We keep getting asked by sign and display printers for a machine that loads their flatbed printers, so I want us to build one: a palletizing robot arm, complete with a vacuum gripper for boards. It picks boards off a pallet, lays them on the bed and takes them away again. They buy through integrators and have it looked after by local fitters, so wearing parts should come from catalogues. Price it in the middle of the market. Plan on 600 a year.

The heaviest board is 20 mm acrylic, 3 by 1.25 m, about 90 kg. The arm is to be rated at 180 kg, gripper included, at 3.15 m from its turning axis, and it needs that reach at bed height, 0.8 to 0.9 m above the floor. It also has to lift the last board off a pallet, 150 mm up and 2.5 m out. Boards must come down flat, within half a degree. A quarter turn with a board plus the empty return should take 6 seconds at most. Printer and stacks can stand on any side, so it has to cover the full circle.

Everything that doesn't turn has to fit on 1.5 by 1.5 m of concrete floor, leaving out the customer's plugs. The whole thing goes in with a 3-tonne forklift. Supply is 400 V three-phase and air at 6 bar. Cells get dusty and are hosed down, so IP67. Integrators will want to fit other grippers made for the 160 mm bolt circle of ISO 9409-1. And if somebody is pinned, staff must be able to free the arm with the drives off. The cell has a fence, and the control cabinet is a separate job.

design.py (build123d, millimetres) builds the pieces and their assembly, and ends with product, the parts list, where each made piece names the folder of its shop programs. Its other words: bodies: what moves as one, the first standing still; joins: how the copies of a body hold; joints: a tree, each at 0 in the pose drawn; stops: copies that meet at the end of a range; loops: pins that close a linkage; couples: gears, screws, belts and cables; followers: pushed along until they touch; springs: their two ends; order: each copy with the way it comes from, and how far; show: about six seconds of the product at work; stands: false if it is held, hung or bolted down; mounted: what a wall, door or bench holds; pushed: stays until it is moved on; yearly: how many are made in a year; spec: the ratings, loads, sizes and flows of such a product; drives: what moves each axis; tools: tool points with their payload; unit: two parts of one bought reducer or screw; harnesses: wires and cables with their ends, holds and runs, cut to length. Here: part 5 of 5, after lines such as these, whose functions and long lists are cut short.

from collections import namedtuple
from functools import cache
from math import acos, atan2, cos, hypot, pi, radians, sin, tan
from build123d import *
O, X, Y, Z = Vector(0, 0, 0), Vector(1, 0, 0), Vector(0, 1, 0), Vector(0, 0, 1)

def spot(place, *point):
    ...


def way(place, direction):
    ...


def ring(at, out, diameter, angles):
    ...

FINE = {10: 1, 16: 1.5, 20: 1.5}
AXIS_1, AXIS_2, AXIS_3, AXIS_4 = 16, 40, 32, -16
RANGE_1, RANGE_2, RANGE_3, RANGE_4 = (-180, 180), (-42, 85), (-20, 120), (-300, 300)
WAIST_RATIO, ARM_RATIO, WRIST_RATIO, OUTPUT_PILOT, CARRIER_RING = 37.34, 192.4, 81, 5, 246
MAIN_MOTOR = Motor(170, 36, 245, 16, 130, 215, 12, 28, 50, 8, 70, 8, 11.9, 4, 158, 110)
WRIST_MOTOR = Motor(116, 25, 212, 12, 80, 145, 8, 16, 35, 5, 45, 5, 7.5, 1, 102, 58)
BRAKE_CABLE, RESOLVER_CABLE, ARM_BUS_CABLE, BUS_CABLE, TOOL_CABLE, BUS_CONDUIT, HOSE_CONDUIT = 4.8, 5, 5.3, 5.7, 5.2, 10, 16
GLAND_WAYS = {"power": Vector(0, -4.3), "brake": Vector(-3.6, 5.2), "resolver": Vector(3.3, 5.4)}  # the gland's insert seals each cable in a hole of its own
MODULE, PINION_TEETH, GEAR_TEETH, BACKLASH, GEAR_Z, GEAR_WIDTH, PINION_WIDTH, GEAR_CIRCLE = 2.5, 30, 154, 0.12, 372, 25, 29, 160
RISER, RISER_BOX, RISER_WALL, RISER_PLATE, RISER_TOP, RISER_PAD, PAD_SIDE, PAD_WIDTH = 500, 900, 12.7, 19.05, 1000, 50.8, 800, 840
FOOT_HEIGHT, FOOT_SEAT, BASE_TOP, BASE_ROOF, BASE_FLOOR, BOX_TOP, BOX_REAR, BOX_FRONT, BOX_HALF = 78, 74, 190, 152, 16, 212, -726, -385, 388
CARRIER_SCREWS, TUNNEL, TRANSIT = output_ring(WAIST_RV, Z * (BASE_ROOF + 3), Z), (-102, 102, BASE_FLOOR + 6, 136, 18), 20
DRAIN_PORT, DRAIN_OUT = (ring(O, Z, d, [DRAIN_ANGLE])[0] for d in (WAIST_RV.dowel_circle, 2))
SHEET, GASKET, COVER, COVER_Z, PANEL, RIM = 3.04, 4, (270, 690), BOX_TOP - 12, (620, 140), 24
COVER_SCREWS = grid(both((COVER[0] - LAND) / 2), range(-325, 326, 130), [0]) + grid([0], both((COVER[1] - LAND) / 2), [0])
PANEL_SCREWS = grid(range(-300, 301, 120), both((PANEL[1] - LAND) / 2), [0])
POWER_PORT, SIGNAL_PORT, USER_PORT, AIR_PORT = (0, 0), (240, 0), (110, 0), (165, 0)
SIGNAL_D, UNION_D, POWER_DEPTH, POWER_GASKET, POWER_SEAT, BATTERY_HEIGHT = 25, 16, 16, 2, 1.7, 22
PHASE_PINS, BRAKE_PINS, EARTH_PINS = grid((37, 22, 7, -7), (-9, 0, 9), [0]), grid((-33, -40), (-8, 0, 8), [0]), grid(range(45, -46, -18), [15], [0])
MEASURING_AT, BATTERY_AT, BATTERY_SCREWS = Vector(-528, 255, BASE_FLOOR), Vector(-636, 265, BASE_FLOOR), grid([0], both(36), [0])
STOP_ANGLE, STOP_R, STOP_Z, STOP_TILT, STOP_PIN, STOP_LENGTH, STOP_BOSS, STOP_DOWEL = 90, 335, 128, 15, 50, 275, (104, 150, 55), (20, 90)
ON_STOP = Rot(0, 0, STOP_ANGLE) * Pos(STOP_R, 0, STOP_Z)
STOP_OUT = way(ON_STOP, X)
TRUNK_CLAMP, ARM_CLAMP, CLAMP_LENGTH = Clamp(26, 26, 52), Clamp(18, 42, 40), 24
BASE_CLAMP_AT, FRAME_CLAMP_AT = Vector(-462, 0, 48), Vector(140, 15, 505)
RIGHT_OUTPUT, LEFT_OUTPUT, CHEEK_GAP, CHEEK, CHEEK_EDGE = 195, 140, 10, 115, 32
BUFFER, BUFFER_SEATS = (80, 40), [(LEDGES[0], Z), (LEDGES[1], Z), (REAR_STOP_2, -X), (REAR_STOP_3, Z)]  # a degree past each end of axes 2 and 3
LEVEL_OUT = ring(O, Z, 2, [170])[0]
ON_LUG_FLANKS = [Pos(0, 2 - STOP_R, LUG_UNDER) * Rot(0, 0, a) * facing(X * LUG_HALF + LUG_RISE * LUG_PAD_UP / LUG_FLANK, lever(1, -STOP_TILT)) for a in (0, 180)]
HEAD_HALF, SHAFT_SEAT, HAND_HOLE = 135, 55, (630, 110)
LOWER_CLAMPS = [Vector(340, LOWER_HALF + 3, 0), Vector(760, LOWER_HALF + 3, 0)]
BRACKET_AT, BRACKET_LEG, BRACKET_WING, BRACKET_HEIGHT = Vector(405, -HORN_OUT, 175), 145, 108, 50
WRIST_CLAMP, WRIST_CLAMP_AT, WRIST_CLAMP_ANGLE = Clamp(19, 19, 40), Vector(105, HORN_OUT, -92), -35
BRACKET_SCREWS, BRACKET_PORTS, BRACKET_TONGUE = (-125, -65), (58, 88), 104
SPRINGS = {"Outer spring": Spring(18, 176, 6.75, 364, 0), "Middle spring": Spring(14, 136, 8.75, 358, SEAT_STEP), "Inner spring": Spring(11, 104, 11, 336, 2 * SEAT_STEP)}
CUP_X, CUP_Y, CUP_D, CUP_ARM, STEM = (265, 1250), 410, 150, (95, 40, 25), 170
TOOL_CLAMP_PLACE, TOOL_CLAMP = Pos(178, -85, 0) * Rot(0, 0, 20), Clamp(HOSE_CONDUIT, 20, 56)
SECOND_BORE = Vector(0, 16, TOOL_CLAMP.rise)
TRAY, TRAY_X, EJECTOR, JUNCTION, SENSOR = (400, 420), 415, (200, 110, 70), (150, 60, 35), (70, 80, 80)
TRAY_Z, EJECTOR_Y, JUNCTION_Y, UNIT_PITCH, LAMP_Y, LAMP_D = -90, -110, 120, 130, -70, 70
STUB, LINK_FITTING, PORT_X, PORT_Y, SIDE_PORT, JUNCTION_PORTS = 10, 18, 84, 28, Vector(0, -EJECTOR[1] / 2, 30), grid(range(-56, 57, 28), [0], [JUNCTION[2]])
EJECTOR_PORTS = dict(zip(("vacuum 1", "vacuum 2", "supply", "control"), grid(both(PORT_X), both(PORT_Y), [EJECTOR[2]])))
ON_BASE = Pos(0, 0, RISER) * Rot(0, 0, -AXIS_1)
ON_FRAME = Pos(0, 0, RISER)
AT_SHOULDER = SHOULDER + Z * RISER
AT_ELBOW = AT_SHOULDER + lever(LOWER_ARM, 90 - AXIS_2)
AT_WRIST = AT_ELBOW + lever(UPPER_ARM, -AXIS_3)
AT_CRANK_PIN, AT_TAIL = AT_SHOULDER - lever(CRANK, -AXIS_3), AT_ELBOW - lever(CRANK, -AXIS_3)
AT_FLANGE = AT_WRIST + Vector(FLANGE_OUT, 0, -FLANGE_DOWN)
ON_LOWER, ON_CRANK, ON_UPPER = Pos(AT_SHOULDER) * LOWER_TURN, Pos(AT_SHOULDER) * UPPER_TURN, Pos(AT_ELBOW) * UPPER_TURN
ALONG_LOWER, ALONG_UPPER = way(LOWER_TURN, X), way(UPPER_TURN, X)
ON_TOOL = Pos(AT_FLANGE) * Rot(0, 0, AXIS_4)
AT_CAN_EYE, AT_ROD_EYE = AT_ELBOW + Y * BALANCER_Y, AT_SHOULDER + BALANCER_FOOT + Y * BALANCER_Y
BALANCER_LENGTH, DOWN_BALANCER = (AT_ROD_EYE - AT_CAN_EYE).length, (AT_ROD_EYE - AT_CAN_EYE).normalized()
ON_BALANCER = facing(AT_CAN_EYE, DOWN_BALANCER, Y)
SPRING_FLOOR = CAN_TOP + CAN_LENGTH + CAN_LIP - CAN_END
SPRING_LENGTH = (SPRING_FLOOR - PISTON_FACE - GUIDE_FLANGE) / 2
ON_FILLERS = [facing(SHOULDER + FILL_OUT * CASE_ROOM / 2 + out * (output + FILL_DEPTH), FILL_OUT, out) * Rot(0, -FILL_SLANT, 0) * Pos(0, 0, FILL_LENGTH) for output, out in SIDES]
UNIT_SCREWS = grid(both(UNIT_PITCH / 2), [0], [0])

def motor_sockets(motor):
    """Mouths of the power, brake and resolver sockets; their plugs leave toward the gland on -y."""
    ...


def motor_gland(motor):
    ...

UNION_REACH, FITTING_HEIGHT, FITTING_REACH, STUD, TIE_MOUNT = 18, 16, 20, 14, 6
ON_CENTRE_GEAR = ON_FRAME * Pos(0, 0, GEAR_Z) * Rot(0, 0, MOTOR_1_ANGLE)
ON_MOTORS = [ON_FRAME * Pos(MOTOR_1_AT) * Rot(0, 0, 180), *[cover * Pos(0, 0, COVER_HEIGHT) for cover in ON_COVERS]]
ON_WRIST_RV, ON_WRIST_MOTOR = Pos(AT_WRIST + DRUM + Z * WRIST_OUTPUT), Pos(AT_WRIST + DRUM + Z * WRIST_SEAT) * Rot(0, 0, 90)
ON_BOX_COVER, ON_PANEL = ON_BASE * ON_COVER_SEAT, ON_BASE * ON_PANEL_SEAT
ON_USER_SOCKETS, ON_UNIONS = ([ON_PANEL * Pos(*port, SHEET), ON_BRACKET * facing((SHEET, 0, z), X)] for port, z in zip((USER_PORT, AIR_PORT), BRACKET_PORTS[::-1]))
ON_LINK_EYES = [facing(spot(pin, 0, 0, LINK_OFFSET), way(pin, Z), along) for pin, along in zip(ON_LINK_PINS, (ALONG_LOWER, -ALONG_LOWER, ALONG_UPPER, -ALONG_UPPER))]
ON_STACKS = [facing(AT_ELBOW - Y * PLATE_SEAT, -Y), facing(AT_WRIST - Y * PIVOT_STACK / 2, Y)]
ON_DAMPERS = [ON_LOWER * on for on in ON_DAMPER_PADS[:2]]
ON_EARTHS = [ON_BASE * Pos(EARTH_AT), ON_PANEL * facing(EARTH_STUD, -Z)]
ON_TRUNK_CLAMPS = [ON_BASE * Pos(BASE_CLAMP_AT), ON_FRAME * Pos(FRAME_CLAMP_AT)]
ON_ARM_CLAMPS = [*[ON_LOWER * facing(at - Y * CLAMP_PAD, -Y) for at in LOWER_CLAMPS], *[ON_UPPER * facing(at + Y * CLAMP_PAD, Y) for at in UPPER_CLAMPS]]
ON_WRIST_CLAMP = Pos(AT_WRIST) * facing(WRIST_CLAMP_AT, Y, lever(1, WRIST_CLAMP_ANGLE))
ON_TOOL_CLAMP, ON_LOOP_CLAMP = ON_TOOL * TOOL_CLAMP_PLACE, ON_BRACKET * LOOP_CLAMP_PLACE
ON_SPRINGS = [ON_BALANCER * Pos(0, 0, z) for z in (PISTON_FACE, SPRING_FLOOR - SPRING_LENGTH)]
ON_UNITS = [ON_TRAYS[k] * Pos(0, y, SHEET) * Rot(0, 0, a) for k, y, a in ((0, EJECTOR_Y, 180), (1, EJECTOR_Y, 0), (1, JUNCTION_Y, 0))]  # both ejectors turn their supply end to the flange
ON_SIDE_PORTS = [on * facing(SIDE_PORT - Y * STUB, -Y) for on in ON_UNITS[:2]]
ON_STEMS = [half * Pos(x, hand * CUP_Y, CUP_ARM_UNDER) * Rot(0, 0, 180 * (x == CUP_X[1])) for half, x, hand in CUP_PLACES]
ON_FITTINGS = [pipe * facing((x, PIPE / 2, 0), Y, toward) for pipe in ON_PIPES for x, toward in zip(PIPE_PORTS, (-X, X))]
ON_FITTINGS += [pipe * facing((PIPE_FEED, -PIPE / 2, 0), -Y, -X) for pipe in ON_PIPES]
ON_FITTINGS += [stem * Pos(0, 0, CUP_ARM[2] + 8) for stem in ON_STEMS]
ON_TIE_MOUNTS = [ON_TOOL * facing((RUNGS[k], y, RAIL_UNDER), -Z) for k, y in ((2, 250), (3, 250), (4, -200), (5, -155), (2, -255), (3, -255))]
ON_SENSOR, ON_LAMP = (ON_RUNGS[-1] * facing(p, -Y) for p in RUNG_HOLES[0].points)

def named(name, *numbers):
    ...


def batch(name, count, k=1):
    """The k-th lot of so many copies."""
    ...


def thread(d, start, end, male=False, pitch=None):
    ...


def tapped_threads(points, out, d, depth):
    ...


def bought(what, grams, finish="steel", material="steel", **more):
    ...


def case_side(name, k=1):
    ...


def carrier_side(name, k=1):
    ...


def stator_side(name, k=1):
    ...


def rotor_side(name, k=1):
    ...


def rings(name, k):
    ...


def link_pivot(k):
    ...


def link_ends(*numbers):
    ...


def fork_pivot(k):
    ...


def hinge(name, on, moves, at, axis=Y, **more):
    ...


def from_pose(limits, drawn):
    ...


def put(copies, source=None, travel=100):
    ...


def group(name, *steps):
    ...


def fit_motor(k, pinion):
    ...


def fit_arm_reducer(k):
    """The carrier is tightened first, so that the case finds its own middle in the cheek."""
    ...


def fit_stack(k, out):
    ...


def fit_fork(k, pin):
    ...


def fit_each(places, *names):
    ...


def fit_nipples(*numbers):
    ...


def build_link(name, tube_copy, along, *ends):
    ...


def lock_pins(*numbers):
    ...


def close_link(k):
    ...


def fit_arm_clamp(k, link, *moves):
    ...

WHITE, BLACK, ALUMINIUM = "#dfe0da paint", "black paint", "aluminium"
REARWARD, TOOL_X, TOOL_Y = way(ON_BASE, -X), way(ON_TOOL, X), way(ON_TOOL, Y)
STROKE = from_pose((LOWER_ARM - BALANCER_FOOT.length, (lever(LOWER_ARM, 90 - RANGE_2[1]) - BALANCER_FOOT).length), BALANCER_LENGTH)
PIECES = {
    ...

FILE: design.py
    "Hose fitting": bought("push-in swivel elbow M10x1 for hose of 8", 18, "nickel", "brass", threads=[thread(10, O, -Z * 6, True, FINE[10])]),
    "Ejector": bought("vacuum ejector 24 V 5 W with valves, check valve and vacuum switch", 1400, "#2456b8 paint", "aluminium",
                      threads=[*tapped_threads(UNIT_SCREWS, -Z, 6, 12), thread(10, SIDE_PORT - Y * STUB, SIDE_PORT + Y * 2, pitch=FINE[10])]),
    "Link fitting": bought("straight push-in fitting M10x1 for a hose of 10", 20, "nickel", "brass", threads=[thread(10, O, -Z * 8, True, FINE[10])]),
    "Blanking plug": bought("taper plug DIN 906 M10x1 with sealing coat, for air", 4, "nickel", "brass", threads=[thread(10, O, -Z * 8, True, FINE[10])]),
    "Junction box": bought("fieldbus input and output box 24 V, M12 ports", 350, "dark grey plastic", "PA6", threads=tapped_threads(UNIT_SCREWS, -Z, 6, 12)),
    "Panel sensor": bought("laser distance sensor 24 V 2 W with stud M8", 350, "grey paint", "aluminium", threads=[thread(8, O, -Z * STUD, True)]),
    "Lamp body": bought("LED signal lamp 24 V 2 W with stud M8", 180, "white plastic", "PC", threads=[thread(8, O, -Z * STUD, True)]),
    "Lamp dome": bought("LED signal lamp 24 V 2 W with stud M8", 40, "#d9640f plastic", "PC"),
    "Rod bush": bought("wrapped plain bush 70x75x25, PTFE lined", 110, "bronze", "bronze"),
    "Pinion washer": bought("shaft end washer 8.4x40x3", 28), "Wrist pinion washer": bought("shaft end washer 5.3x25x2", 7),
    **{name: {"bought": size, "finish": "blackened steel"} for name, size in (("Foot bolt", "ISO4017 M24x120"), ("Foot washer", "ISO7089 M24"))},
    **{name: {"bought": size, "finish": WHITE} for name, size in (("Cover screw", "ISO4762 M10x35"), ("Motor screw", "ISO4762 M12x30"),
                                                                 ("Waist case screw", "ISO4762 M12x60 12.9"), ("Wrist case screw", "ISO4762 M8x35"))},
    **{name: {"bought": size} for name, size in (
        ("Box screw", "ISO7380 M6x12"), ("Board screw", "ISO7380 M4x6"), ("Panel screw", "ISO7380 M4x8"), ("Gear screw", "ISO4762 M8x35"), ("Waist carrier screw", "ISO4762 M16x60 12.9"),
        ("Stop screw", "ISO4762 M10x70"), ("Arm case screw", "ISO4762 M12x50 12.9"), ("Arm carrier screw", "ISO4762 M16x150 12.9"), ("Pinion screw", "ISO4762 M8x40"), ("Lid screw", "ISO7380 M5x12"),
        ("Piston screw", "ISO4762 M12x40"), ("Wrist pinion screw", "ISO4762 M5x25"), ("Wrist motor screw", "ISO4762 M8x25"), ("Bracket screw", "ISO7380 M8x20"),
        ("Trunk clamp screw", "ISO4762 M6x55"), ("Arm clamp screw", "ISO7380 M6x30"), ("Clamp screw", "ISO4762 M6x45"), ("Flange screw", "ISO4762 M10x25 12.9"), ("Flange dowel", "ISO2338 12x30"),
        ("Tool screw", "ISO4762 M12x35"), ("Rail screw", "ISO4762 M10x130"), ("Rail nut", "ISO4032 M10"), ("Tray screw", "ISO7380 M6x12"), ("Stud nut", "ISO4032 M8"),
        ("Set screw", "ISO4026 M8x20"), ("Damper screw", "ISO7380 M8x16"), ("Earth screw", "ISO7380 M6x12"), ("Earth stud", "STUD M6x16"), ("Earth nut", "ISO4032 M6"),
        ("Socket screw", "ISO7380 M4x10"), ("Button guard screw", "ISO7380 M4x12"), ("Sealing washer", "NYLON M4"), ("Loop clamp screw", "ISO7380 M6x12"), ("Wrist dowel", "ISO2338 8x20"))},
}

BODIES = {
    "base": ["Base-1"],
    "stop pin": ["Stop pin-1"],
    "frame": ["Frame-1", *case_side("Waist"), *batch("Waist case screw", 16), "Gear bearing outer-1", "Sleeve seal-1", "Stop block-1", *batch("Stop screw", 2), *batch("Buffer", 4),
              *case_side("Arm", 1), *case_side("Arm", 2), *batch("Arm case screw", 32), *batch("Gear cover", 2), *batch("Cover O-ring", 2), *batch("Cover screw", 32),
              *batch("Oil plug", 2), *batch("Filler plug", 2), *[c for k in (1, 2, 3) for c in stator_side("Motor", k)], *batch("Motor screw", 12), *batch("Motor lid", 3),
              *batch("Lid screw", 12), *batch("Motor gland", 3), *link_pivot(1), "Balancer pin-1", "Rod bearing inner-4", "Pivot nut-5", "Trunk clamp-2", *batch("Trunk clamp screw", 2, 2),
              *batch("Set screw", 2), *batch("Yoke plug", 2), "Flush plug-1", "Waist oil plug-2", *batch("Lug pad", 2)],
    "centre gear": ["Centre gear-1", "Waist input gear-1", *batch("Gear screw", 6), "Gear bearing inner-1"],
    **{f"rotor {k}": [*rotor_side("Motor", k), pinion, f"Pinion washer-{k}", f"Pinion screw-{k}"] for k, pinion in enumerate(("Waist pinion-1", *batch("Arm input gear", 2)), 1)},
    "lower arm": ["Lower arm-1", *carrier_side("Arm", 1), *batch("Arm carrier screw", 12), "Carrier dowel-2", *batch("Crank bearing outer", 2), "Left elbow shaft-1", "Right elbow shaft-1",
                  *batch("Elbow bearing inner", 2), *batch("Shaft nut", 2), *batch("Elbow nut", 2), *batch("Pivot bearing inner", 2), "Inner spacer-1", *named("Pivot nut", 4, 6),
                  "Rod bearing inner-3", *batch("Arm clamp", 2), *batch("Arm clamp screw", 4), "Carrier O-ring-1", *batch("Seal ring", 2), *batch("Damper", 2), *batch("Damper screw", 2)],
    "crank": ["Crank-1", *carrier_side("Arm", 2), *batch("Arm carrier screw", 12, 2), "Carrier dowel-3", *batch("Crank bearing inner", 2),
              *fork_pivot(1), "Rod pin-1", "Rod bearing inner-1", "Carrier O-ring-2"],
    "drive rod": ["Drive rod-1", *batch("Rod bearing outer", 2), *batch("Large circlip", 2)],
    "upper arm": ["Upper arm-1", *batch("Elbow bearing outer", 2), *batch("Elbow seal", 2), *fork_pivot(2), "Rod pin-2", "Rod bearing inner-2", *batch("Pivot bearing outer", 2, 2),
                  *batch("Ear seal", 2), *named("Pivot seal", 2, 3), *batch("Grease nipple", 3), *batch("Arm clamp", 2, 2), *batch("Arm clamp screw", 4, 2)],
    "elbow plate": ["Elbow plate-1", "Elbow cap-1", *batch("Pivot bearing outer", 2), "Pivot seal-1", "Grease nipple-4", *link_pivot(2), *link_pivot(3), *named("Set screw", 3, 4)],
    "lower link": ["Lower link tube-1", *link_ends(1, 2)],
    "upper link": ["Upper link tube-1", *link_ends(3, 4)],
    "balancer can": ["Balancer can-1", "Can head-1", "Can bottom-1", "Rod bush-1", "Rod wiper-1", *batch("Jack plug", 2), "Balancer eye-1", "Rod bearing outer-3", "Large circlip-3"],
    "spring guide": ["Spring guide-1", *[c for name in SPRINGS for c in batch(name, 2)]],  # each spring bears on the guide with one end only
    "balancer rod": ["Piston rod-1", "Piston-1", "Guide band-1", *batch("Piston screw", 3), "Balancer eye-2", "Rod bearing outer-4", "Large circlip-4"],
    "wrist": ["Wrist housing-1", *fork_pivot(3), "Wrist pin-1", *batch("Pivot bearing inner", 2, 2), "Inner spacer-2", *link_pivot(4), *case_side("Wrist"), *batch("Wrist case screw", 8),
              *stator_side("Wrist motor"), *batch("Wrist motor screw", 4), "Wrist motor lid-1", *batch("Lid screw", 4, 4), "Wrist motor gland-1", "Hose bracket-1", *batch("Bracket screw", 2),
              "User socket-2", "Air union-2", *named("Bulkhead seal", 2, 4), *named("Bulkhead nut", 2, 4), "Wrist clamp-1", *batch("Clamp screw", 2), *named("Set screw", 5, 6), "Flush plug-2", "Loop clamp-1", *batch("Loop clamp screw", 2)],
    "rotor 4": [*rotor_side("Wrist motor"), "Wrist input gear-1", "Wrist pinion washer-1", "Wrist pinion screw-1"],
    "tool": ["Tool flange-1", *carrier_side("Wrist"), "Flush plug-3", "Wrist dowel-1", "Tool clamp-1", *batch("Clamp screw", 2, 2), *[c for name, count in (
        ("Flange screw", 6), ("Flange dowel", 1), ("Tool plate", 1), ("Tool screw", 6), ("Tool rail", 2), ("Tool rung", 6), ("Rail screw", 6), ("Rail sleeve", 6), ("Rail nut", 6), ("Vacuum pipe", 4),
        ("Pipe plug", 8), ("Cup arm", 8), ("Cup stem", 8), ("Suction cup", 8), ("Hose fitting", 20), ("Guard post", 8), ("Guard rung", 4), ("Guard rail", 2), ("Tool tray", 2),
        ("Ejector", 2), ("Blanking plug", 1), ("Link fitting", 1), ("Junction box", 1), ("Tray screw", 6), ("Panel sensor", 1), ("Lamp body", 1), ("Lamp dome", 1), ("Stud nut", 2), ("Tie mount", 6)) for c in batch(name, count)]],
}

# Steel is welded by MAG, aluminium by TIG. Screws, set screws and nuts go on with thread locker, plugs and fittings with sealant.
WELDS = [*[(wall, other) for wall in batch("Riser wall", 4) for other in ("Floor plate-1", "Riser top-1")], *zip(batch("Riser wall", 4), named("Riser wall", 2, 3, 4, 1)), ("Riser pad-1", "Riser top-1"),
         *zip(batch("Link eye", 4), ["Lower link tube-1"] * 2 + ["Upper link tube-1"] * 2), ("Balancer eye-1", "Can head-1"), ("Balancer eye-2", "Piston rod-1"),
         ("Can bottom-1", "Balancer can-1"), ("Can head-1", "Balancer can-1"),
         *[(rung, rail) for rung in batch("Tool rung", 6) for rail in batch("Tool rail", 2)], *zip(batch("Vacuum pipe", 4), named("Tool rail", 1, 2, 2, 1)),
         *zip(batch("Cup arm", 8), named("Tool rail", 1, 1, 2, 2, 2, 2, 1, 1)), *zip(named("Tool tray", 1, 1, 2, 2), named("Tool rung", 4, 5, 2, 3)),
         *zip(batch("Guard post", 8), batch("Tool rail", 2) * 4), *zip(batch("Guard post", 8), named("Guard rung", 1, 1, 2, 2, 3, 3, 4, 4)),
         *[(rung, rail) for rung in batch("Guard rung", 4) for rail in batch("Guard rail", 2)]]
# Dowels, seals, the wrapped bush, plugs and the transit block are drawn as they sit; they come oversize or are spread in place
PRESSED = [("Cable sleeve-1", "Base-1"), ("Stop dowel-1", "Base-1"), ("Gear bearing inner-1", "Centre gear-1"), ("Sleeve seal-1", "Frame-1"), ("Balancer pin-1", "Frame-1"),
           *[(c, "Base-1") for c in ("Cable transit-1", *batch("Floor plug", 4))], ("Rod bush-1", "Can bottom-1"), ("Flange dowel-1", "Tool flange-1"), ("Left elbow shaft-1", "Lower arm-1"), ("Right elbow shaft-1", "Lower arm-1"),
           *[(c, host) for name, host in (("Crank bearing inner", "Crank-1"), ("Ear seal", "Upper arm-1"), ("Elbow bearing outer", "Upper arm-1"), ("Elbow seal", "Upper arm-1")) for c in batch(name, 2)],
           *zip(batch("Elbow bearing inner", 2), ("Left elbow shaft-1", "Right elbow shaft-1")),
           *zip(batch("Fork bush", 4) + batch("Wrist bush", 2), ["Crank-1"] * 2 + ["Upper arm-1"] * 2 + ["Wrist housing-1"] * 2),
           *zip(batch("Carrier dowel", 3), ("Waist carrier-1", *batch("Arm carrier", 2))), ("Wrist dowel-1", "Wrist carrier-1"),
           *zip(batch("Pivot seal", 3), ["Elbow plate-1"] + ["Upper arm-1"] * 2), ("Rod wiper-1", "Can bottom-1"), ("Earth stud-1", "Connector plate-1"),
           *zip(batch("Link pin", 4), ("Frame-1", "Elbow plate-1", "Elbow plate-1", "Wrist housing-1")), *zip(batch("Link bearing outer", 4), batch("Link eye", 4)),
           *zip(batch("Rod bearing outer", 4), ("Drive rod-1", "Drive rod-1", *batch("Balancer eye", 2))), *zip(batch("Pivot bearing outer", 4), ["Elbow plate-1"] * 2 + ["Upper arm-1"] * 2),
           *zip(batch("Pipe plug", 8), named("Vacuum pipe", 1, 1, 2, 2, 3, 3, 4, 4))]

RISER_STEPS = [put("Floor plate-1"), *[put(wall, Z, 450) for wall in batch("Riser wall", 4)], put("Riser top-1", Z), put("Riser pad-1", Z), put(batch("Floor anchor", 8), Z), put(batch("Locating sleeve", 2), Z)]
WAIST_STEPS = [
    group("waist reducer", put([*case_side("Waist"), *carrier_side("Waist"), "Waist input gear-1"]), put("Carrier dowel-1", -Z), put("Centre gear-1", Z), put(batch("Gear screw", 6), Z), put(rings("Gear", 1), Z)),
    group("foot", put("Base-1"), put("Cable sleeve-1", Z), put("Sleeve O-ring-1", Z, 300), put("Stop pin-1", Z), put("Stop dowel-1", way(ON_BASE, STOP_OUT), 130), put(batch("Floor plug", 4), -Z, 40),
          put("Drain O-ring-1", Z), put("Waist oil plug-1", way(ON_BASE, DRAIN_OUT), 30)),
    group("waist", put("Frame-1"), put("@waist reducer", -Z, 300), put(batch("Waist case screw", 16), -Z), put("Stop block-1", -Z, 200),
          put(batch("Stop screw", 2), -Z, 200), *fit_each(ON_LUG_FLANKS, "Lug pad"), put("@foot", -Z, 400), put(batch("Waist carrier screw", 12), -Z, 250), put("Sleeve seal-1", Z, 40)),
    put("@waist", Z),
    *[{"put": batch(name, 2, k), "path": [Z * 130, way(ON_BASE, out)]} for name in ("Foot washer", "Foot bolt") for k, out in enumerate(ring(O, Z, 1000, (45, 90, 270, 315)), 1)],
    *[put(f"Buffer-{k}", out, 40) for k, (_, out) in enumerate(BUFFER_SEATS, 1)], *fit_each(ON_FILLERS, "Filler plug"), put("Flush plug-1", Z), put("Waist oil plug-2", LEVEL_OUT),
    put(batch("Yoke plug", 2), -Y), put("Link pin-1", -Y), put("Balancer pin-1", Y), *lock_pins(1, 2), *fit_motor(1, "Waist pinion-1")]
SHOULDER_STEPS = [
    group("crank", put("Crank-1"), put(rings("Crank", 2), Y), put(rings("Crank", 1), Y), put("Carrier O-ring-2", -Y)),
    group("lower arm", put("Lower arm-1"), *fit_each(ON_DAMPERS, "Damper", "Damper screw"), put("@crank", -Y, 350), put("Carrier O-ring-1", Y)),
    put("@lower arm", Z, 700), *fit_arm_reducer(1), *fit_arm_reducer(2)]
ELBOW_STEPS = [
    group("upper arm", put("Upper arm-1"), put("Elbow seal-1", Y), put("Elbow seal-2", -Y), *fit_stack(2, Y), put("Pivot seal-3", Y), *fit_nipples(1, 2, 3)),
    put("@upper arm", way(ON_UPPER, Z), 400),
    *[step for k, shaft, out in ((1, "Left elbow shaft-1", Y), (2, "Right elbow shaft-1", -Y)) for step in (
        put(shaft, out, 200), {"put": [f"Shaft nut-{k}"], "path": [-out * 50, -ALONG_LOWER * 100, -ALONG_UPPER * 250]}, put(rings("Elbow", k), out, 250),
        put(f"Seal ring-{k}", out, 250), put(f"Ear seal-{k}", out, 250), put(f"Elbow nut-{k}", out, 250))],
    group("drive rod", put("Drive rod-1"), put(rings("Rod", 1), Y), put(rings("Rod", 2), Y), put(batch("Large circlip", 2), Y)),
    put("@drive rod", -ALONG_UPPER, 200), *fit_fork(1, "Rod pin-1"), *fit_fork(2, "Rod pin-2")]
WRIST_STEPS = [
    group("wrist motor", put(stator_side("Wrist motor") + rotor_side("Wrist motor")), put("Wrist input gear-1", -Z), put("Wrist pinion washer-1", -Z), put("Wrist pinion screw-1", -Z)),
    group("wrist reducer", put(case_side("Wrist") + carrier_side("Wrist")), put("Wrist dowel-1", -Z)),
    group("flange", put("Tool flange-1"), put("Flange dowel-1", -Z)),
    group("wrist", put("Wrist housing-1"), put("Link pin-4", -Y), *lock_pins(5), put("Flush plug-2", X), put("@wrist reducer", -Z), put(batch("Wrist case screw", 8), -Z),
          put("@wrist motor", Z, 500), put(batch("Wrist motor screw", 4), Z, 300), put("Flush plug-3", -Z), put("@flange", -Z), put(batch("Flange screw", 6), -Z),
          put("Hose bracket-1", X, 250), put(batch("Bracket screw", 2), -Y), put(named("Bulkhead seal", 2, 4), X, 20), put(["User socket-2", "Air union-2"], X), put(named("Bulkhead nut", 2, 4), -X, 30)),
    put("@wrist", X, 300), *fit_fork(3, "Wrist pin-1"), *lock_pins(6)]
LINKAGE_STEPS = [
    build_link("upper link", "Upper link tube-1", ALONG_UPPER, 3, 4), put("@upper link", -Y, 300), *close_link(4),
    group("elbow plate", put("Elbow plate-1"), put("Link pin-2", -Y), put("Link pin-3", Y), *lock_pins(3, 4), *fit_stack(1, -Y), *fit_nipples(4)),
    put("@elbow plate", -Y, 250), put("Pivot nut-6", -Y), put("Elbow cap-1", -Y), *close_link(3),
    build_link("lower link", "Lower link tube-1", ALONG_LOWER, 1, 2), put("@lower link", -Y), *close_link(1), *close_link(2)]
# A press draws the rod out, which takes the piston well down the can, while the head is welded in; the jack screws then hold it until both eyes are on their pins.
BALANCER_STEPS = [
    group("piston rod", put("Piston rod-1"), put("Balancer eye-2", DOWN_BALANCER)),
    group("can head", put("Can head-1"), put("Balancer eye-1", -DOWN_BALANCER)),
    group("piston", put("Piston-1"), {"put": ["Guide band-1"], "in_place": "wound"}),
    group("balancer", put("Balancer can-1"), *[put(c, DOWN_BALANCER) for c in ("Can bottom-1", "Rod bush-1", "Rod wiper-1")], put("@piston rod", DOWN_BALANCER, 800),
          *[put(c, -DOWN_BALANCER, 800) for c in (*[f"{name}-2" for name in SPRINGS], "Spring guide-1", *[f"{name}-1" for name in SPRINGS], "@piston", batch("Piston screw", 3), "@can head")],
          put(rings("Rod", 3), Y), put(rings("Rod", 4), Y), put(batch("Large circlip", 2, 2), Y)),
    put("@balancer", Y, 200), put(named("Pivot nut", 4, 5), Y), put(batch("Jack plug", 2), -DOWN_BALANCER, 150)]
BOX_SCREWS = batch("Box screw", len(COVER_SCREWS + PANEL_SCREWS))
BOX_STEPS = [
    put(batch("Board post", 4), Z, 250), put("Measuring board-1", Z, 250), put(batch("Board screw", 4), Z, 250), put(["Battery-1", "Earth washer-1"], Z, 250), put([*named("Panel screw", 5, 6), "Earth screw-1"], Z, 250),
    group("connector plate", put("Connector plate-1"), put(["Earth stud-1", "Socket gasket-1", "Signal socket seal-1", *named("Bulkhead seal", 1, 3)], REARWARD),
          put(["Power socket-1", "Signal socket-1", "User socket-1", "Air union-1"], REARWARD),
          put(batch("Button cap", 4), REARWARD), put(["Signal socket nut-1", *named("Bulkhead nut", 1, 3), *batch("Socket screw", 4), "Earth washer-2"], -REARWARD),
          put([*batch("Board spacer", 4), "Earth nut-1"], -REARWARD), put(batch("Sealing washer", 4), REARWARD), put(batch("Panel screw", 4), REARWARD),
          put("Button guard-1", REARWARD), put(batch("Sealing washer", 4, 2), -REARWARD), put(batch("Button guard screw", 4), -REARWARD),
          put("Brake board-1", -REARWARD), put(batch("Board screw", 4, 2), -REARWARD)),
    put("Connector gasket-1", REARWARD), put("@connector plate", REARWARD), put(BOX_SCREWS[len(COVER_SCREWS):], REARWARD)]
# The arm harness is made up and tested on the bench and drawn in from the box; only then are its clamps, glands and transit closed round it.
HARNESS_STEPS = [
    {"put": ["Cable transit-1"], "path": [REARWARD * 24, Z * 35, REARWARD * 80, Z * 200]}, put("Trunk clamp-1", Z, 200), put(batch("Trunk clamp screw", 2), Z, 200),
    {"put": ["Transit potting-1"], "in_place": "poured"}, *[{"put": copies, "path": [Z * 70, -X * 700]} for copies in (["Trunk clamp-2"], batch("Trunk clamp screw", 2, 2))],
    *[step for k, at in enumerate(LOWER_CLAMPS, 1) for step in fit_arm_clamp(k, ON_LOWER, (0, -85, 0), (HAND_HOLE[0] - at.X, 0, 0), (0, 0, 200))],
    *fit_arm_clamp(3, ON_UPPER, (0, 25, 0), (-200, 0, 0), (0, 0, -350)), *fit_arm_clamp(4, ON_UPPER, (0, 13, 0), (108, 0, -21), (0, 0, 150)),
    put("Wrist clamp-1", Y), put(batch("Clamp screw", 2), Y),
    *[put(gland, way(on, -Y), 40) for gland, on in zip([*batch("Motor gland", 3), "Wrist motor gland-1"], [*ON_MOTORS, ON_WRIST_MOTOR])]]
TOOL_STEPS = [
    group("tool", put("Tool rail-1"), put(batch("Tool rung", 6), TOOL_Y), put("Tool rail-2", TOOL_Y), put(batch("Tool tray", 2), -Z), put(batch("Vacuum pipe", 4), Z), put(batch("Cup arm", 8), Z),
          put(batch("Guard post", 8), -Z), put(batch("Guard rung", 4), -Z), put(batch("Guard rail", 2), -Z),
          put(named("Pipe plug", 2, 4, 5, 7), TOOL_X, 30), put(named("Pipe plug", 1, 3, 6, 8), -TOOL_X, 30), put("Tool plate-1", Z), put(batch("Rail screw", 6), Z, 150), put(batch("Rail sleeve", 6), -Z, 150), put(batch("Rail nut", 6), -Z),
          put(batch("Cup stem", 8), -Z), put(batch("Suction cup", 8), -Z), *[put(f"Hose fitting-{k}", way(on, Z), 20) for k, on in enumerate(ON_FITTINGS, 1)],
          put([*batch("Ejector", 2), "Junction box-1"], Z, 150), put(batch("Tray screw", 6), -Z), put("Blanking plug-1", TOOL_Y, 30), put("Link fitting-1", -TOOL_Y, 30),
          put("Panel sensor-1", TOOL_X), put(["Lamp body-1", "Lamp dome-1"], TOOL_X), put("Tool clamp-1", Z), put(batch("Clamp screw", 2, 2), Z),
          put(batch("Tie mount", 6), -Z, 40), put(batch("Stud nut", 2), -TOOL_X)),
    put("@tool", -Z), put(batch("Tool screw", 6), -Z, 150), put("Loop clamp-1", -Y), put(batch("Loop clamp screw", 2), Y)]
CLOSING_STEPS = [
    put("Cover gasket-1", Z, 60), put("Box cover-1", Z, 60), put(BOX_SCREWS[:len(COVER_SCREWS)], Z, 60),
    *[step for k, (lid, on) in enumerate(zip([*batch("Motor lid", 3), "Wrist motor lid-1"], [*ON_MOTORS, ON_WRIST_MOTOR]), 1) for step in (put(lid, way(on, Z), 20), put(batch("Lid screw", 4, k), way(on, Z), 20))]]

# The controller stands in a cabinet of its own; each rail has its fuse there, and the stop circuit cuts the drives and the release line, so the brakes close.
#   400 V, 3 phases   four servo drives, 20 A each for motors 1 to 3 and 4.3 A for motor 4 (2.5 times that for a second): power socket, one screened cable a motor
#   earth             the power socket's leading contacts and its bar; from there the base, the connector plate, and each motor by its core and its screen
#   24 V, 3.2 A       brake supply and release line: power socket, brake board (a button, two diodes and a suppressor a brake), one cable a motor; a line back tells of a closed button
#   thermistors       in series on the brake board, in the brake cables, back through the power socket
#   24 V, 0.1 A       signal socket, measuring board (5 V, and 3.3 V that the 7.2 V battery keeps up through a regulator, the resolvers' excitation too), one screened cable a resolver; RS-485 back
#   24 V, 0.7 A       user socket with its CAN bus, in screened twisted pairs along the arms to the junction box; from there the ejectors, the sensor and the lamp
#   air, 6 bar        air union, along the arms to both ejectors; each draws on two pipes, and each pipe on two cups
AXES, AXIS_MOTORS, MOTOR_AMPS, BRAKE_AMPS = (1, 2, 3, 4), [MAIN_MOTOR] * 3 + [WRIST_MOTOR], (20, 20, 20, 4.3), (0.9, 0.9, 0.9, 0.5)
SERIAL_NETS, BATTERY_NETS, BRAKE_FEED_NETS = ["+24V", "GND", "BUS_A", "BUS_B", "SCREEN"], ["VBAT", "GND"], ["+24V", "GND", "RELEASE", "PTC0", "PTC4", "PRESSED"]
POWER_COLOURS = ("brown", "black", "grey", "green-yellow")
USER_NETS, M12_COLOURS = ["BUS_SCREEN", "USER24", "USER0", "CAN_H", "CAN_L"], ("brown", "white", "blue", "black")  # pins of CiA 303-1
HOSE_BORES = {10: 7, 8: 6}  # by outside diameter: compressed air, vacuum


def power_nets(axis):
    return [f"U{axis}", f"V{axis}", f"W{axis}", "PE"]


def brake_nets(axis):
    return [f"BRAKE{axis}", "GND", f"PTC{axis - 1}", f"PTC{axis}"]


def resolver_nets(axis):
    return [f"{winding}{end}" for winding in (f"EXC{(axis + 1) // 2}", f"SIN{axis}", f"COS{axis}") for end in "PN"] + ["SCREEN"]


def port(copy, by, place, at=O, out=Z, **more):
    return {"on": copy, "by": by, "at": spot(place, at), "out": way(place, out), "row": way(place, Y if abs(out.X) else X), **more}


def hold(copy, place, at, along=X, **more):
    return {"by": copy, "at": spot(place, at), "along": way(place, along), **more}


def split_hold(copy, place, at, along=X):
    """A clamp or gland in two halves, which is closed round the harness once that lies."""
    return hold(copy, place, at, along, after=copy)


def ties(d, *mounts):
    return {f"tie {k}": {"tie": f"Tie mount-{k}", "at": spot(ON_TIE_MOUNTS[k - 1], 0, 0, TIE_MOUNT + d / 2), "along": TOOL_X} for k in mounts}


def covered(cover, *via):
    return {"via": list(via), "cover": cover}


def lead(place, *points):
    return [spot(place, *p) for p in points]


def cable(kind, d, start, end, nets, colours, amps, pins=range(1, 6)):
    return {"kind": kind, "d": d, "from": start, "to": end, "cores": [[net, str(pin), str(k), colour, load] for k, (net, pin, colour, load) in enumerate(zip(nets, pins, colours, amps), 1)]}


def pins_of(axis, count, before=0):
    return [before + (axis - 1) * count + k + 1 for k in range(count)]


def hose(d, colour, start, end):
    return {"kind": f"{colour} PU hose {d}x{HOSE_BORES[d]}", "d": d, "from": start, "to": end}


def user_cable(d, start, end):
    return cable("4x0.25 screened twisted-pair robot cable", d, start, end, USER_NETS, ("screen", "red", "black", "white", "blue"), (0, 0.7, 0.7, 0.05, 0.05))


def motor_ends(axis, case, on, motor):
    plugs = (("power", "Mega-Fit 2x3", {"mm2": 4, "amps": 23}) if motor == MAIN_MOTOR else ("power", "Mini-Fit 2x3", {}), ("brake", "Micro-Fit 2x2", {}), ("resolver", "Micro-Fit 2x4", {}))
    return {f"{name} {axis}": port(case, by, on, at, -Y, **contacts) for (name, by, contacts), at in zip(plugs, motor_sockets(motor))}


def power_cores(axis, motor, amps):
    """Jacket and screen end on the frame, where the screen is joined to the earth core; the cores go on loose through the waist."""
    pins = pins_of(axis, 3) + pins_of(axis, 1, len(PHASE_PINS + BRAKE_PINS))
    return [[net, f"power.{pin}", f"jacket {axis}.{k}", f"{motor.core} mm2 PTFE flex 600 V {colour}", amps * (net != "PE")] for k, (net, pin, colour) in enumerate(zip(power_nets(axis), pins, POWER_COLOURS), 1)]


def motor_cables(axis, motor, amps, brake_amps):
    return [cable(f"4x{motor.core} screened robot cable", motor.cable, f"jacket {axis}", f"power {axis}", [*power_nets(axis), "PE"], (*POWER_COLOURS, "screen"), [amps] * 3 + [0, 0], (1, 2, 3, 4, 4)),
            cable("4x0.25 robot cable", BRAKE_CABLE, "brakes", f"brake {axis}", brake_nets(axis), ("red", "blue", "white", "brown"), [brake_amps] * 2 + [0.01] * 2, pins_of(axis, 4)),
            cable("6x0.14 screened twisted-pair robot cable", RESOLVER_CABLE, "resolvers", f"resolver {axis}", resolver_nets(axis), ("white", "brown", "green", "yellow", "grey", "pink", "screen"), [0.03] * 6 + [0], pins_of(axis, 7))]


def on_fitting(k):
    return port(f"Hose fitting-{k + 1}", "fitting", ON_FITTINGS[k], (FITTING_REACH, 0, FITTING_HEIGHT), X)


def in_fitting(k):
    return spot(ON_FITTINGS[k], FITTING_REACH - 3, 0, FITTING_HEIGHT)


def on_ejector(k, name):
    return port(f"Ejector-{k + 1}", "M12 4" if name == "control" else "fitting", ON_UNITS[k], EJECTOR_PORTS[name] + Z * STUB)


def on_junction(k, by="M12 4"):
    return port("Junction box-1", by, ON_UNITS[2], JUNCTION_PORTS[k] + Z * STUB, keyed="numbered sleeves")


def single(name, start, end, run, content, **more):
    return {"name": name, "after": "Stud nut-2", "ends": {"a": start, "b": end}, "runs": [["a", *run, "b"]], "cables": [content], **more}


def tool_cable(start, end, *signals):
    return cable("4x0.34 cable", TOOL_CABLE, start, end, ["USER24", signals[0], "USER0", signals[1]], M12_COLOURS, (0.25, 0.02) * 2)


MOTORS = list(zip(AXES, [*batch("Motor case", 3), "Wrist motor case-1"], [*ON_MOTORS, ON_WRIST_MOTOR], AXIS_MOTORS))
ON_WRIST, BEHIND = Pos(AT_WRIST), -Z * UNION_REACH
POWER_PINS, ON_POWER_PINS, FORK_OUT = PHASE_PINS + BRAKE_PINS + EARTH_PINS, ON_PANEL * Pos(*POWER_PORT, SHEET + POWER_SEAT - POWER_DEPTH), 90
JACKET_ENDS = [Vector(60, 22, -10), Vector(60, 10, 12), Vector(60, -20, -8), Vector(60, -8, 16)]  # from the frame's clamp
ARM_HARNESS = {
    "name": "Arm harness", "after": BOX_SCREWS[-1],
    "ends": {"power": port("Power socket-1", "screw", ON_POWER_PINS, O, -Z, pins={str(k): spot(ON_POWER_PINS, p) for k, p in enumerate(POWER_PINS, 1)}),
             "earth": port("Earth screw-1", "ring M6", ON_EARTHS[0], O, Y, row=Z), "plate earth": port("Earth stud-1", "ring M6", ON_EARTHS[1], O, Y, row=-REARWARD),
             "brake feed": {"board": "Brake board-1", "ref": "J1"}, "brakes": {"board": "Brake board-1", "ref": "J2"}, "resolvers": {"board": "Measuring board-1", "ref": "J2"},
             **{f"user {k}": port(f"User socket-{k}", "solder", on, BEHIND, -Z, pitch=2) for k, on in enumerate(ON_USER_SOCKETS, 1)},
             **{f"air {k}": port(f"Air union-{k}", "fitting", on, BEHIND, -Z) for k, on in enumerate(ON_UNIONS, 1)},
             **{f"jacket {axis}": {"by": "strip", "body": "frame", "at": spot(ON_TRUNK_CLAMPS[1], at + Z * TRUNK_CLAMP.rise), "along": at.normalized()} for axis, at in zip(AXES, JACKET_ENDS)},
             **{name: end for motor in MOTORS for name, end in motor_ends(*motor).items()}},
    "holds": {**{f"trunk {k}": split_hold(f"Trunk clamp-{k}", on, Z * TRUNK_CLAMP.rise) for k, on in enumerate(ON_TRUNK_CLAMPS, 1)},
              **{f"arm {k}": split_hold(f"Arm clamp-{k}", on, Z * ARM_CLAMP.rise) for k, on in enumerate(ON_ARM_CLAMPS, 1)},
              **{f"fork {axis}": {"at": spot(on * motor_gland(motor), 0, 0, FORK_OUT), "along": way(on, -Y)} for axis, case, on, motor in MOTORS},
              **{f"{name} gland {axis}": split_hold(case.replace("case", "gland"), on * motor_gland(motor), p + Z * 7, Z) for axis, case, on, motor in MOTORS for name, p in GLAND_WAYS.items()},
              "transit": split_hold("Transit potting-1", ON_BASE, Vector(BOX_FRONT - TRANSIT / 2, 0, BASE_CLAMP_AT.Z + TRUNK_CLAMP.rise)),
              "wrist": split_hold("Wrist clamp-1", ON_WRIST_CLAMP, Z * WRIST_CLAMP.rise)},
    "runs": [
        covered("ties", "power", 255, "trunk 1"),
        covered("sleeve", "power", 210, *lead(ON_BASE, (-640, -70, 125)), "brake feed"),
        ["power", 220, *lead(ON_BASE, (-600, -20, 50)), "earth"], ["power", 170, *lead(ON_BASE, (-660, -50, 120)), "plate earth"],
        covered("ties", "brakes", 350, *lead(ON_BASE, (-590, -120, 100)), "trunk 1"),
        covered("ties", "resolvers", 365, *lead(ON_BASE, (-510, 180, 120), (-560, 70, 100)), "trunk 1"),
        ["user 1", 270, "trunk 1"], ["air 1", 305, "trunk 1"], ["trunk 1", 67, "transit"],
        # 0.52 m of the trunk lie along axis 1 and twist by 340 degrees a metre at the ends of its range, which cables to 5.3 across bear:
        # so the motors' cores go through the waist singly, in a sleeve that lies loose round them.
        covered("sleeve", "transit", 1030, *lead(ON_BASE, (-220, 0, 40), (-50, 0, 30), (0, 0, 150), (0, 0, 440)), *lead(ON_FRAME, (20, 5, 545)), "trunk 2"),
        *[covered("shrink", "trunk 2", length, f"jacket {axis}") for axis, length in zip(AXES, (66, 63, 65, 64))],
        covered("white braid", "jacket 1", 805, *lead(ON_FRAME, (260, 90, 525), (281, 250, 525), (200, 370, 540), (-40, 420, 640)), "fork 1"),
        covered("white braid", "jacket 2", 615, *lead(ON_FRAME, (275, 80, 525), (299, 250, 525), (300, 470, 570)), "fork 2"),
        covered("white braid", "jacket 3", 680, *lead(ON_FRAME, (265, -60, 525), (290, -305, 525), (298, -520, 570)), "fork 3"),
        ["jacket 4", 735, *lead(ON_FRAME, (245, 18, 590), (260, 30, 740)), *lead(ON_LOWER, (140, 55, 15)), "arm 1"],
        covered("ties", "arm 1", 428, "arm 2"),
        ["arm 2", 960, *lead(ON_LOWER, (1080, 15, 10), (1270, 0, 10)), *lead(ON_UPPER, (70, 0, 150)), "arm 3"],
        covered("ties", "arm 3", 815, *lead(ON_UPPER, (750, -5, 120)), "arm 4"),
        covered("braid", "arm 4", 520, *lead(ON_UPPER, (1245, 5, 85), (1330, 70, 120)), *lead(ON_WRIST, (30, 150, 10)), "wrist"),
        ["wrist", 545, *lead(ON_WRIST, (260, 140, -115), (400, 80, -60), (440, 20, 30)), "fork 4"],
        ["wrist", 525, *lead(ON_WRIST, (230, 122, -60), (280, 100, 90), (315, 20, 165)), "user 2"],
        ["wrist", 540, *lead(ON_WRIST, (215, 122, -55), (265, 100, 95), (305, 0, 165)), "air 2"],
        *[[f"fork {axis}", FORK_OUT - 6, f"{name} gland {axis}", length, f"{name} {axis}"] for axis, lengths in zip(AXES, [(133, 145, 145)] * 3 + [(92, 100, 100)]) for name, length in zip(GLAND_WAYS, lengths)]],
    "wires": [*[core for motor in zip(AXES, AXIS_MOTORS, MOTOR_AMPS) for core in power_cores(*motor)],
              *[["PE", f"power.{len(POWER_PINS) - k}", f"{end}.1", "4 mm2 green-yellow"] for k, end in enumerate(("plate earth", "earth"))],
              *[[net, f"power.{len(PHASE_PINS) + k}", f"brake feed.{k}", f"0.75 mm2 {colour}", amps]
                for k, (net, colour, amps) in enumerate(zip(BRAKE_FEED_NETS, ("red", "blue", "orange", "white", "brown", "violet"), [sum(BRAKE_AMPS)] * 3 + [0.01] * 3), 1)]],
    "cables": [*[c for motor in zip(AXES, AXIS_MOTORS, MOTOR_AMPS, BRAKE_AMPS) for c in motor_cables(*motor)], user_cable(ARM_BUS_CABLE, "user 1", "user 2"), hose(10, "black", "air 1", "air 2")]}
BOX_HARNESSES = [
    {"name": "Signal lead", "after": BOX_SCREWS[-1],
     "ends": {"socket": port("Signal socket-1", "solder", ON_PANEL * Pos(*SIGNAL_PORT, SHEET), BEHIND, -Z, pitch=3), "board": {"board": "Measuring board-1", "ref": "J1"}},
     "runs": [["socket", 148, "board"]], "cables": [cable("4x0.25 screened twisted-pair cable", BUS_CABLE, "socket", "board", SERIAL_NETS, ("red", "blue", "white", "brown", "screen"), [0.1] * 4 + [0])]},
    {"name": "Battery lead", "after": BOX_SCREWS[-1],
     "ends": {"pack": port("Battery-1", "lead", ON_BASE, BATTERY_AT + Vector(0, 15, BATTERY_HEIGHT), pitch=2), "board": {"board": "Measuring board-1", "ref": "J3"}},
     "runs": [["pack", 85, "board"]], "wires": [[net, f"pack.{k}", f"board.{k}", f"AWG24 {colour}", 0.12] for k, (net, colour) in enumerate(zip(BATTERY_NETS, ("red", "black")), 1)]}]
TOOL_HARNESSES = [
    {"name": "Wrist loop", "after": "Tool screw-6",
     "ends": {"user": port("User socket-2", "M12 5", ON_USER_SOCKETS[1], -BEHIND), "air": port("Air union-2", "fitting", ON_UNIONS[1], -BEHIND),
              "box": on_junction(4, "M12 5"), "ejector": on_ejector(1, "supply")},
     "holds": {"hose clamp": hold("Tool clamp-1", ON_TOOL_CLAMP, Z * TOOL_CLAMP.rise), "cable clamp": hold("Tool clamp-1", ON_TOOL_CLAMP, SECOND_BORE),
               **{f"{name} relief": split_hold("Loop clamp-1", ON_LOOP_CLAMP, Z * (BRACKET_WING - z)) for name, z in zip(("hose", "cable"), BRACKET_PORTS)}},
     "runs": [["user", 29, "cable relief"], ["air", 69, "hose relief"],
              covered("conduit 7", "cable relief", 1590, *lead(ON_WRIST, (610, 30, 130), (570, 230, -20), (520, 380, -190), (690, 260, -215), (640, -10, -215)), "cable clamp"),
              covered("conduit 12", "hose relief", 1670, *lead(ON_WRIST, (630, 0, 130), (600, 210, -20), (550, 360, -185), (720, 240, -215), (660, -40, -215)), "hose clamp"),
              ["cable clamp", 760, *lead(ON_TOOL, (0, -135, 10), (-210, -70, 15), (-310, 60, 45)), "box"], ["hose clamp", 560, *lead(ON_TOOL, (0, -150, 12), (-180, -150, 25), (-280, -142, 55)), "ejector"]],
     "cables": [user_cable(BUS_CABLE, "user", "box"), hose(10, "black", "air", "ejector")]},
    {"name": "Tool cables", "after": "Stud nut-2",
     "ends": {**{f"port {k}": on_junction(k) for k in (1, 2, 3)}, "ejector": on_ejector(0, "control"),
              "sensor": port("Panel sensor-1", "lead", ON_SENSOR, (SENSOR[1] / 2, 0, 45), X, pitch=1.5), "lamp": port("Lamp body-1", "lead", ON_LAMP, (-LAMP_D / 2, 0, 45), -X, pitch=1.5)},
     "holds": ties(11, 1, 2, 3, 4),
     "runs": [*[[f"port {k}", 435 - 12 * k, *lead(ON_TOOL, (30 * k - 470, 180, 30), (-330, 250, -100)), "tie 1"] for k in (1, 2, 3)], ["tie 1", 388, "tie 2", 690, "tie 3", 695, "tie 4"],
              ["tie 2", 620, *lead(ON_TOOL, (290, 240, -70), (350, 40, 70), (355, -90, 95)), "ejector"], ["tie 4", 135, "sensor"], ["tie 4", 135, "lamp"]],
     "cables": [tool_cable("port 1", "ejector", "SUCK1", "HELD1"), tool_cable("port 2", "sensor", "HEIGHT", "PANEL"), tool_cable("port 3", "lamp", "FLASH", "LIGHT")]},
    single("Ejector cable", on_junction(0), on_ejector(1, "control"), [320], tool_cable("a", "b", "SUCK2", "HELD2")),
    single("Air link", port("Link fitting-1", "fitting", ON_SIDE_PORTS[1], Z * LINK_FITTING), on_ejector(0, "supply"),
           [275, "tie 5", 388, "tie 6", 440, *lead(ON_TOOL, (275, -245, -70), (280, -180, 50), (310, -105, 70))], hose(10, "blue", "a", "b"), holds=ties(10, 5, 6)),
    *[single(f"Feed hose {k + 1}", on_ejector(k // 2, f"vacuum {2 - k % 2}"), on_fitting(8 + k), [430 + 100 * hand], hose(8, "blue", "a", "b")) for k, hand in enumerate((-1, 1, 1, -1))],
    *[single(f"Cup hose {k + 1}", on_fitting(k), on_fitting(12 + k), [140], hose(8, "clear", "a", "b")) for k in range(8)]]

product = {
    "name": "Four-axis palletizing robot, 180 kg at 3.15 m, with riser and vacuum frame",
    "yearly": 600,
    "pieces": PIECES,
    "bodies": BODIES,
    "joins": [[*pair, "weld"] for pair in WELDS] + [[*pair, "press"] for pair in PRESSED] + [["Elbow cap-1", "Elbow plate-1", "snap"], ["Transit potting-1", "Cable transit-1", "glue"]]
             + [[*pair, "glue"] for pair in zip(batch("Tie mount", 6), named("Tool rung", 3, 4, 5, 6, 3, 4))],
    # The controller keeps the angle between the arms within 20 to 160 degrees, so each arm axis has its whole range only at one setting of the other.
    # The ranges are the bare robot's: with this long tool the controller also keeps the wrist away from base and arms. The cell's fence keeps people out.
    "joints": [
        hinge("axis 1", "base", "frame", Z * (RISER + BASE_TOP), Z, range=from_pose(RANGE_1, AXIS_1)),
        hinge("axis 2", "frame", "lower arm", AT_SHOULDER + Y * LEFT_OUTPUT, range=from_pose(RANGE_2, AXIS_2), after={"axis 3": sum(RANGE_2) / 2 - AXIS_3}),
        hinge("axis 3", "frame", "crank", AT_SHOULDER - Y * RIGHT_OUTPUT, range=from_pose(RANGE_3, AXIS_3), after={"axis 2": sum(RANGE_3) / 2 - AXIS_2}),
        hinge("elbow", "lower arm", "upper arm", AT_ELBOW),
        hinge("crank pin", "crank", "drive rod", AT_CRANK_PIN),
        hinge("plate pivot", "lower arm", "elbow plate", ON_STACKS[0].position),
        hinge("lower link pivot", "frame", "lower link", ON_LINK_EYES[0].position),
        hinge("upper link pivot", "elbow plate", "upper link", ON_LINK_EYES[2].position),
        hinge("wrist pivot", "upper arm", "wrist", AT_WRIST),
        hinge("axis 4", "wrist", "tool", AT_FLANGE, Z, range=from_pose(RANGE_4, AXIS_4)),
        hinge("balancer pivot", "lower arm", "balancer can", AT_CAN_EYE),
        {"name": "balancer stroke", "type": "slide", "on": "balancer can", "moves": "balancer rod", "at": spot(ON_BALANCER, 0, 0, SPRING_FLOOR), "axis": DOWN_BALANCER, "range": STROKE},
        {"name": "guide travel", "type": "slide", "on": "balancer rod", "moves": "spring guide", "at": spot(ON_SPRINGS[0], 0, 0, SPRING_LENGTH), "axis": -DOWN_BALANCER, "range": [s / 2 for s in STROKE]},
        hinge("stop pin", "base", "stop pin", (ON_BASE * ON_STOP).position, way(ON_BASE, -STOP_OUT), range=[0, 2 * STOP_TILT]),
        hinge("centre gear", "frame", "centre gear", ON_CENTRE_GEAR.position, Z),
        *[hinge(f"motor {k}", "frame", f"rotor {k}", on.position, axis) for k, (on, axis) in enumerate(zip(ON_MOTORS, (Z, Y, Y)), 1)],
        hinge("motor 4", "wrist", "rotor 4", ON_WRIST_MOTOR.position, Z)],
    "loops": [{"between": pair, "at": at, "axis": Y} for pair, at in (
        (["drive rod", "upper arm"], AT_TAIL), (["lower link", "elbow plate"], ON_LINK_EYES[1].position), (["upper link", "wrist"], ON_LINK_EYES[3].position), (["balancer rod", "frame"], AT_ROD_EYE))],
    "couples": [
        {"follows": "centre gear", "drive": "axis 1", "ratio": -WAIST_RATIO, "between": ["Waist input gear-1", "Waist crankshaft-1"], "unit": True},
        {"follows": "motor 1", "drive": "centre gear", "ratio": -GEAR_TEETH / PINION_TEETH, "between": ["Waist pinion-1", "Centre gear-1"]},
        {"follows": "motor 2", "drive": "axis 2", "ratio": ARM_RATIO, "between": ["Arm input gear-1", "Arm crankshaft-1"], "unit": True},
        {"follows": "motor 3", "drive": "axis 3", "ratio": ARM_RATIO, "between": ["Arm input gear-2", "Arm crankshaft-4"], "unit": True},
        {"follows": "motor 4", "drive": "axis 4", "ratio": WRIST_RATIO, "between": ["Wrist input gear-1", "Wrist crankshaft-1"], "unit": True},
        {"follows": "guide travel", "drive": "balancer stroke", "ratio": 0.5, "between": ["Spring guide-1", "Piston-1"]}],  # no gearing: it floats midway between two like spring packs
    "followers": [{"joint": "stop pin", "between": ["Stop pin-1", *batch("Lug pad", 2)], "pushed": True}],
    "stops": [{"joint": "stop pin", "at": at, "between": ["Stop pin-1", "Base-1"]} for at in (0, 2 * STOP_TILT)],
    "springs": [{"copy": f"{name}-{k}", "from": [ends[0], spot(on, 0, 0, spring.step)], "to": [ends[1], spot(on, 0, 0, SPRING_LENGTH - spring.step)]}
                for name, spring in SPRINGS.items() for k, on, ends in zip((1, 2), ON_SPRINGS, (("balancer rod", "spring guide"), ("spring guide", "balancer can")))],
    # With 180 kg on the flange, the tool included, axis 2 bears up to 6.8 kN m, of which the balancer leaves 3.5 at most (3.6 leaning back), and axis 3 bears 3.1.
    # A loaded move out and an empty one back every 4 s ask 3.6 kN m RMS of axis 2.
    # Rated is 28 N m through gears of 82%, without end at low speed. Top speed is 4170 rpm, for a second at a time: the back EMF is then 353 V,
    # which leaves the motor 40 N m, or 6.3 kN m at the joint.
    "drives": [
        {"joint": "axis 1", "by": ["Motor stator-1", "Motor rotor-1"], "rated": 4400, "peak": 11000, "speed": 130, "brake": True},
        {"joint": "axis 2", "by": ["Motor stator-2", "Motor rotor-2"], "rated": 4400, "peak": 11000, "speed": 130, "brake": True},
        {"joint": "axis 3", "by": ["Motor stator-3", "Motor rotor-3"], "rated": 4400, "peak": 11000, "speed": 130, "brake": True},
        {"joint": "axis 4", "by": ["Wrist motor stator-1", "Wrist motor rotor-1"], "rated": 400, "peak": 1000, "speed": 300, "brake": True}],
    "tools": [{"on": "Tool flange-1", "at": AT_FLANGE, "payload_kg": 180}],
    "harnesses": [ARM_HARNESS, *BOX_HARNESSES, *TOOL_HARNESSES],
    "order": RISER_STEPS + WAIST_STEPS + SHOULDER_STEPS + ELBOW_STEPS + WRIST_STEPS + LINKAGE_STEPS + BALANCER_STEPS + BOX_STEPS + HARNESS_STEPS + TOOL_STEPS + CLOSING_STEPS,
    "show": [{"move": dict(zip(("axis 1", "axis 2", "axis 3", "axis 4"), pose)), "seconds": seconds} for pose, seconds in (
        ((-16, 14, 22, 16), 1), ((-16, -34, -26, 16), 1.2), ((84, -20, -30, -74), 1.4), ((84, 30, -8, -74), 1.2), ((60, -10, -20, -40), 0.9), ((0, 0, 0, 0), 1))],
    "stands": False,
    "mounted": ["Floor plate-1", *batch("Floor anchor", 8)],
    "spec": {"grams": (1650 + 690 + 75) * 1000, "volts": 400, "ip": 67, "mates": [["Tool flange-1", "PCD 160"]],
             "flows": [{"of": "air", "bar": 0.6, "bore": 4, "in": start, "out": end} for start, end in (  # 0.6 bar under the room's pressure
                 (spot(ON_STEMS[0], 0, 0, 14 - STEM), in_fitting(12)), (in_fitting(0), in_fitting(8)))]},
}
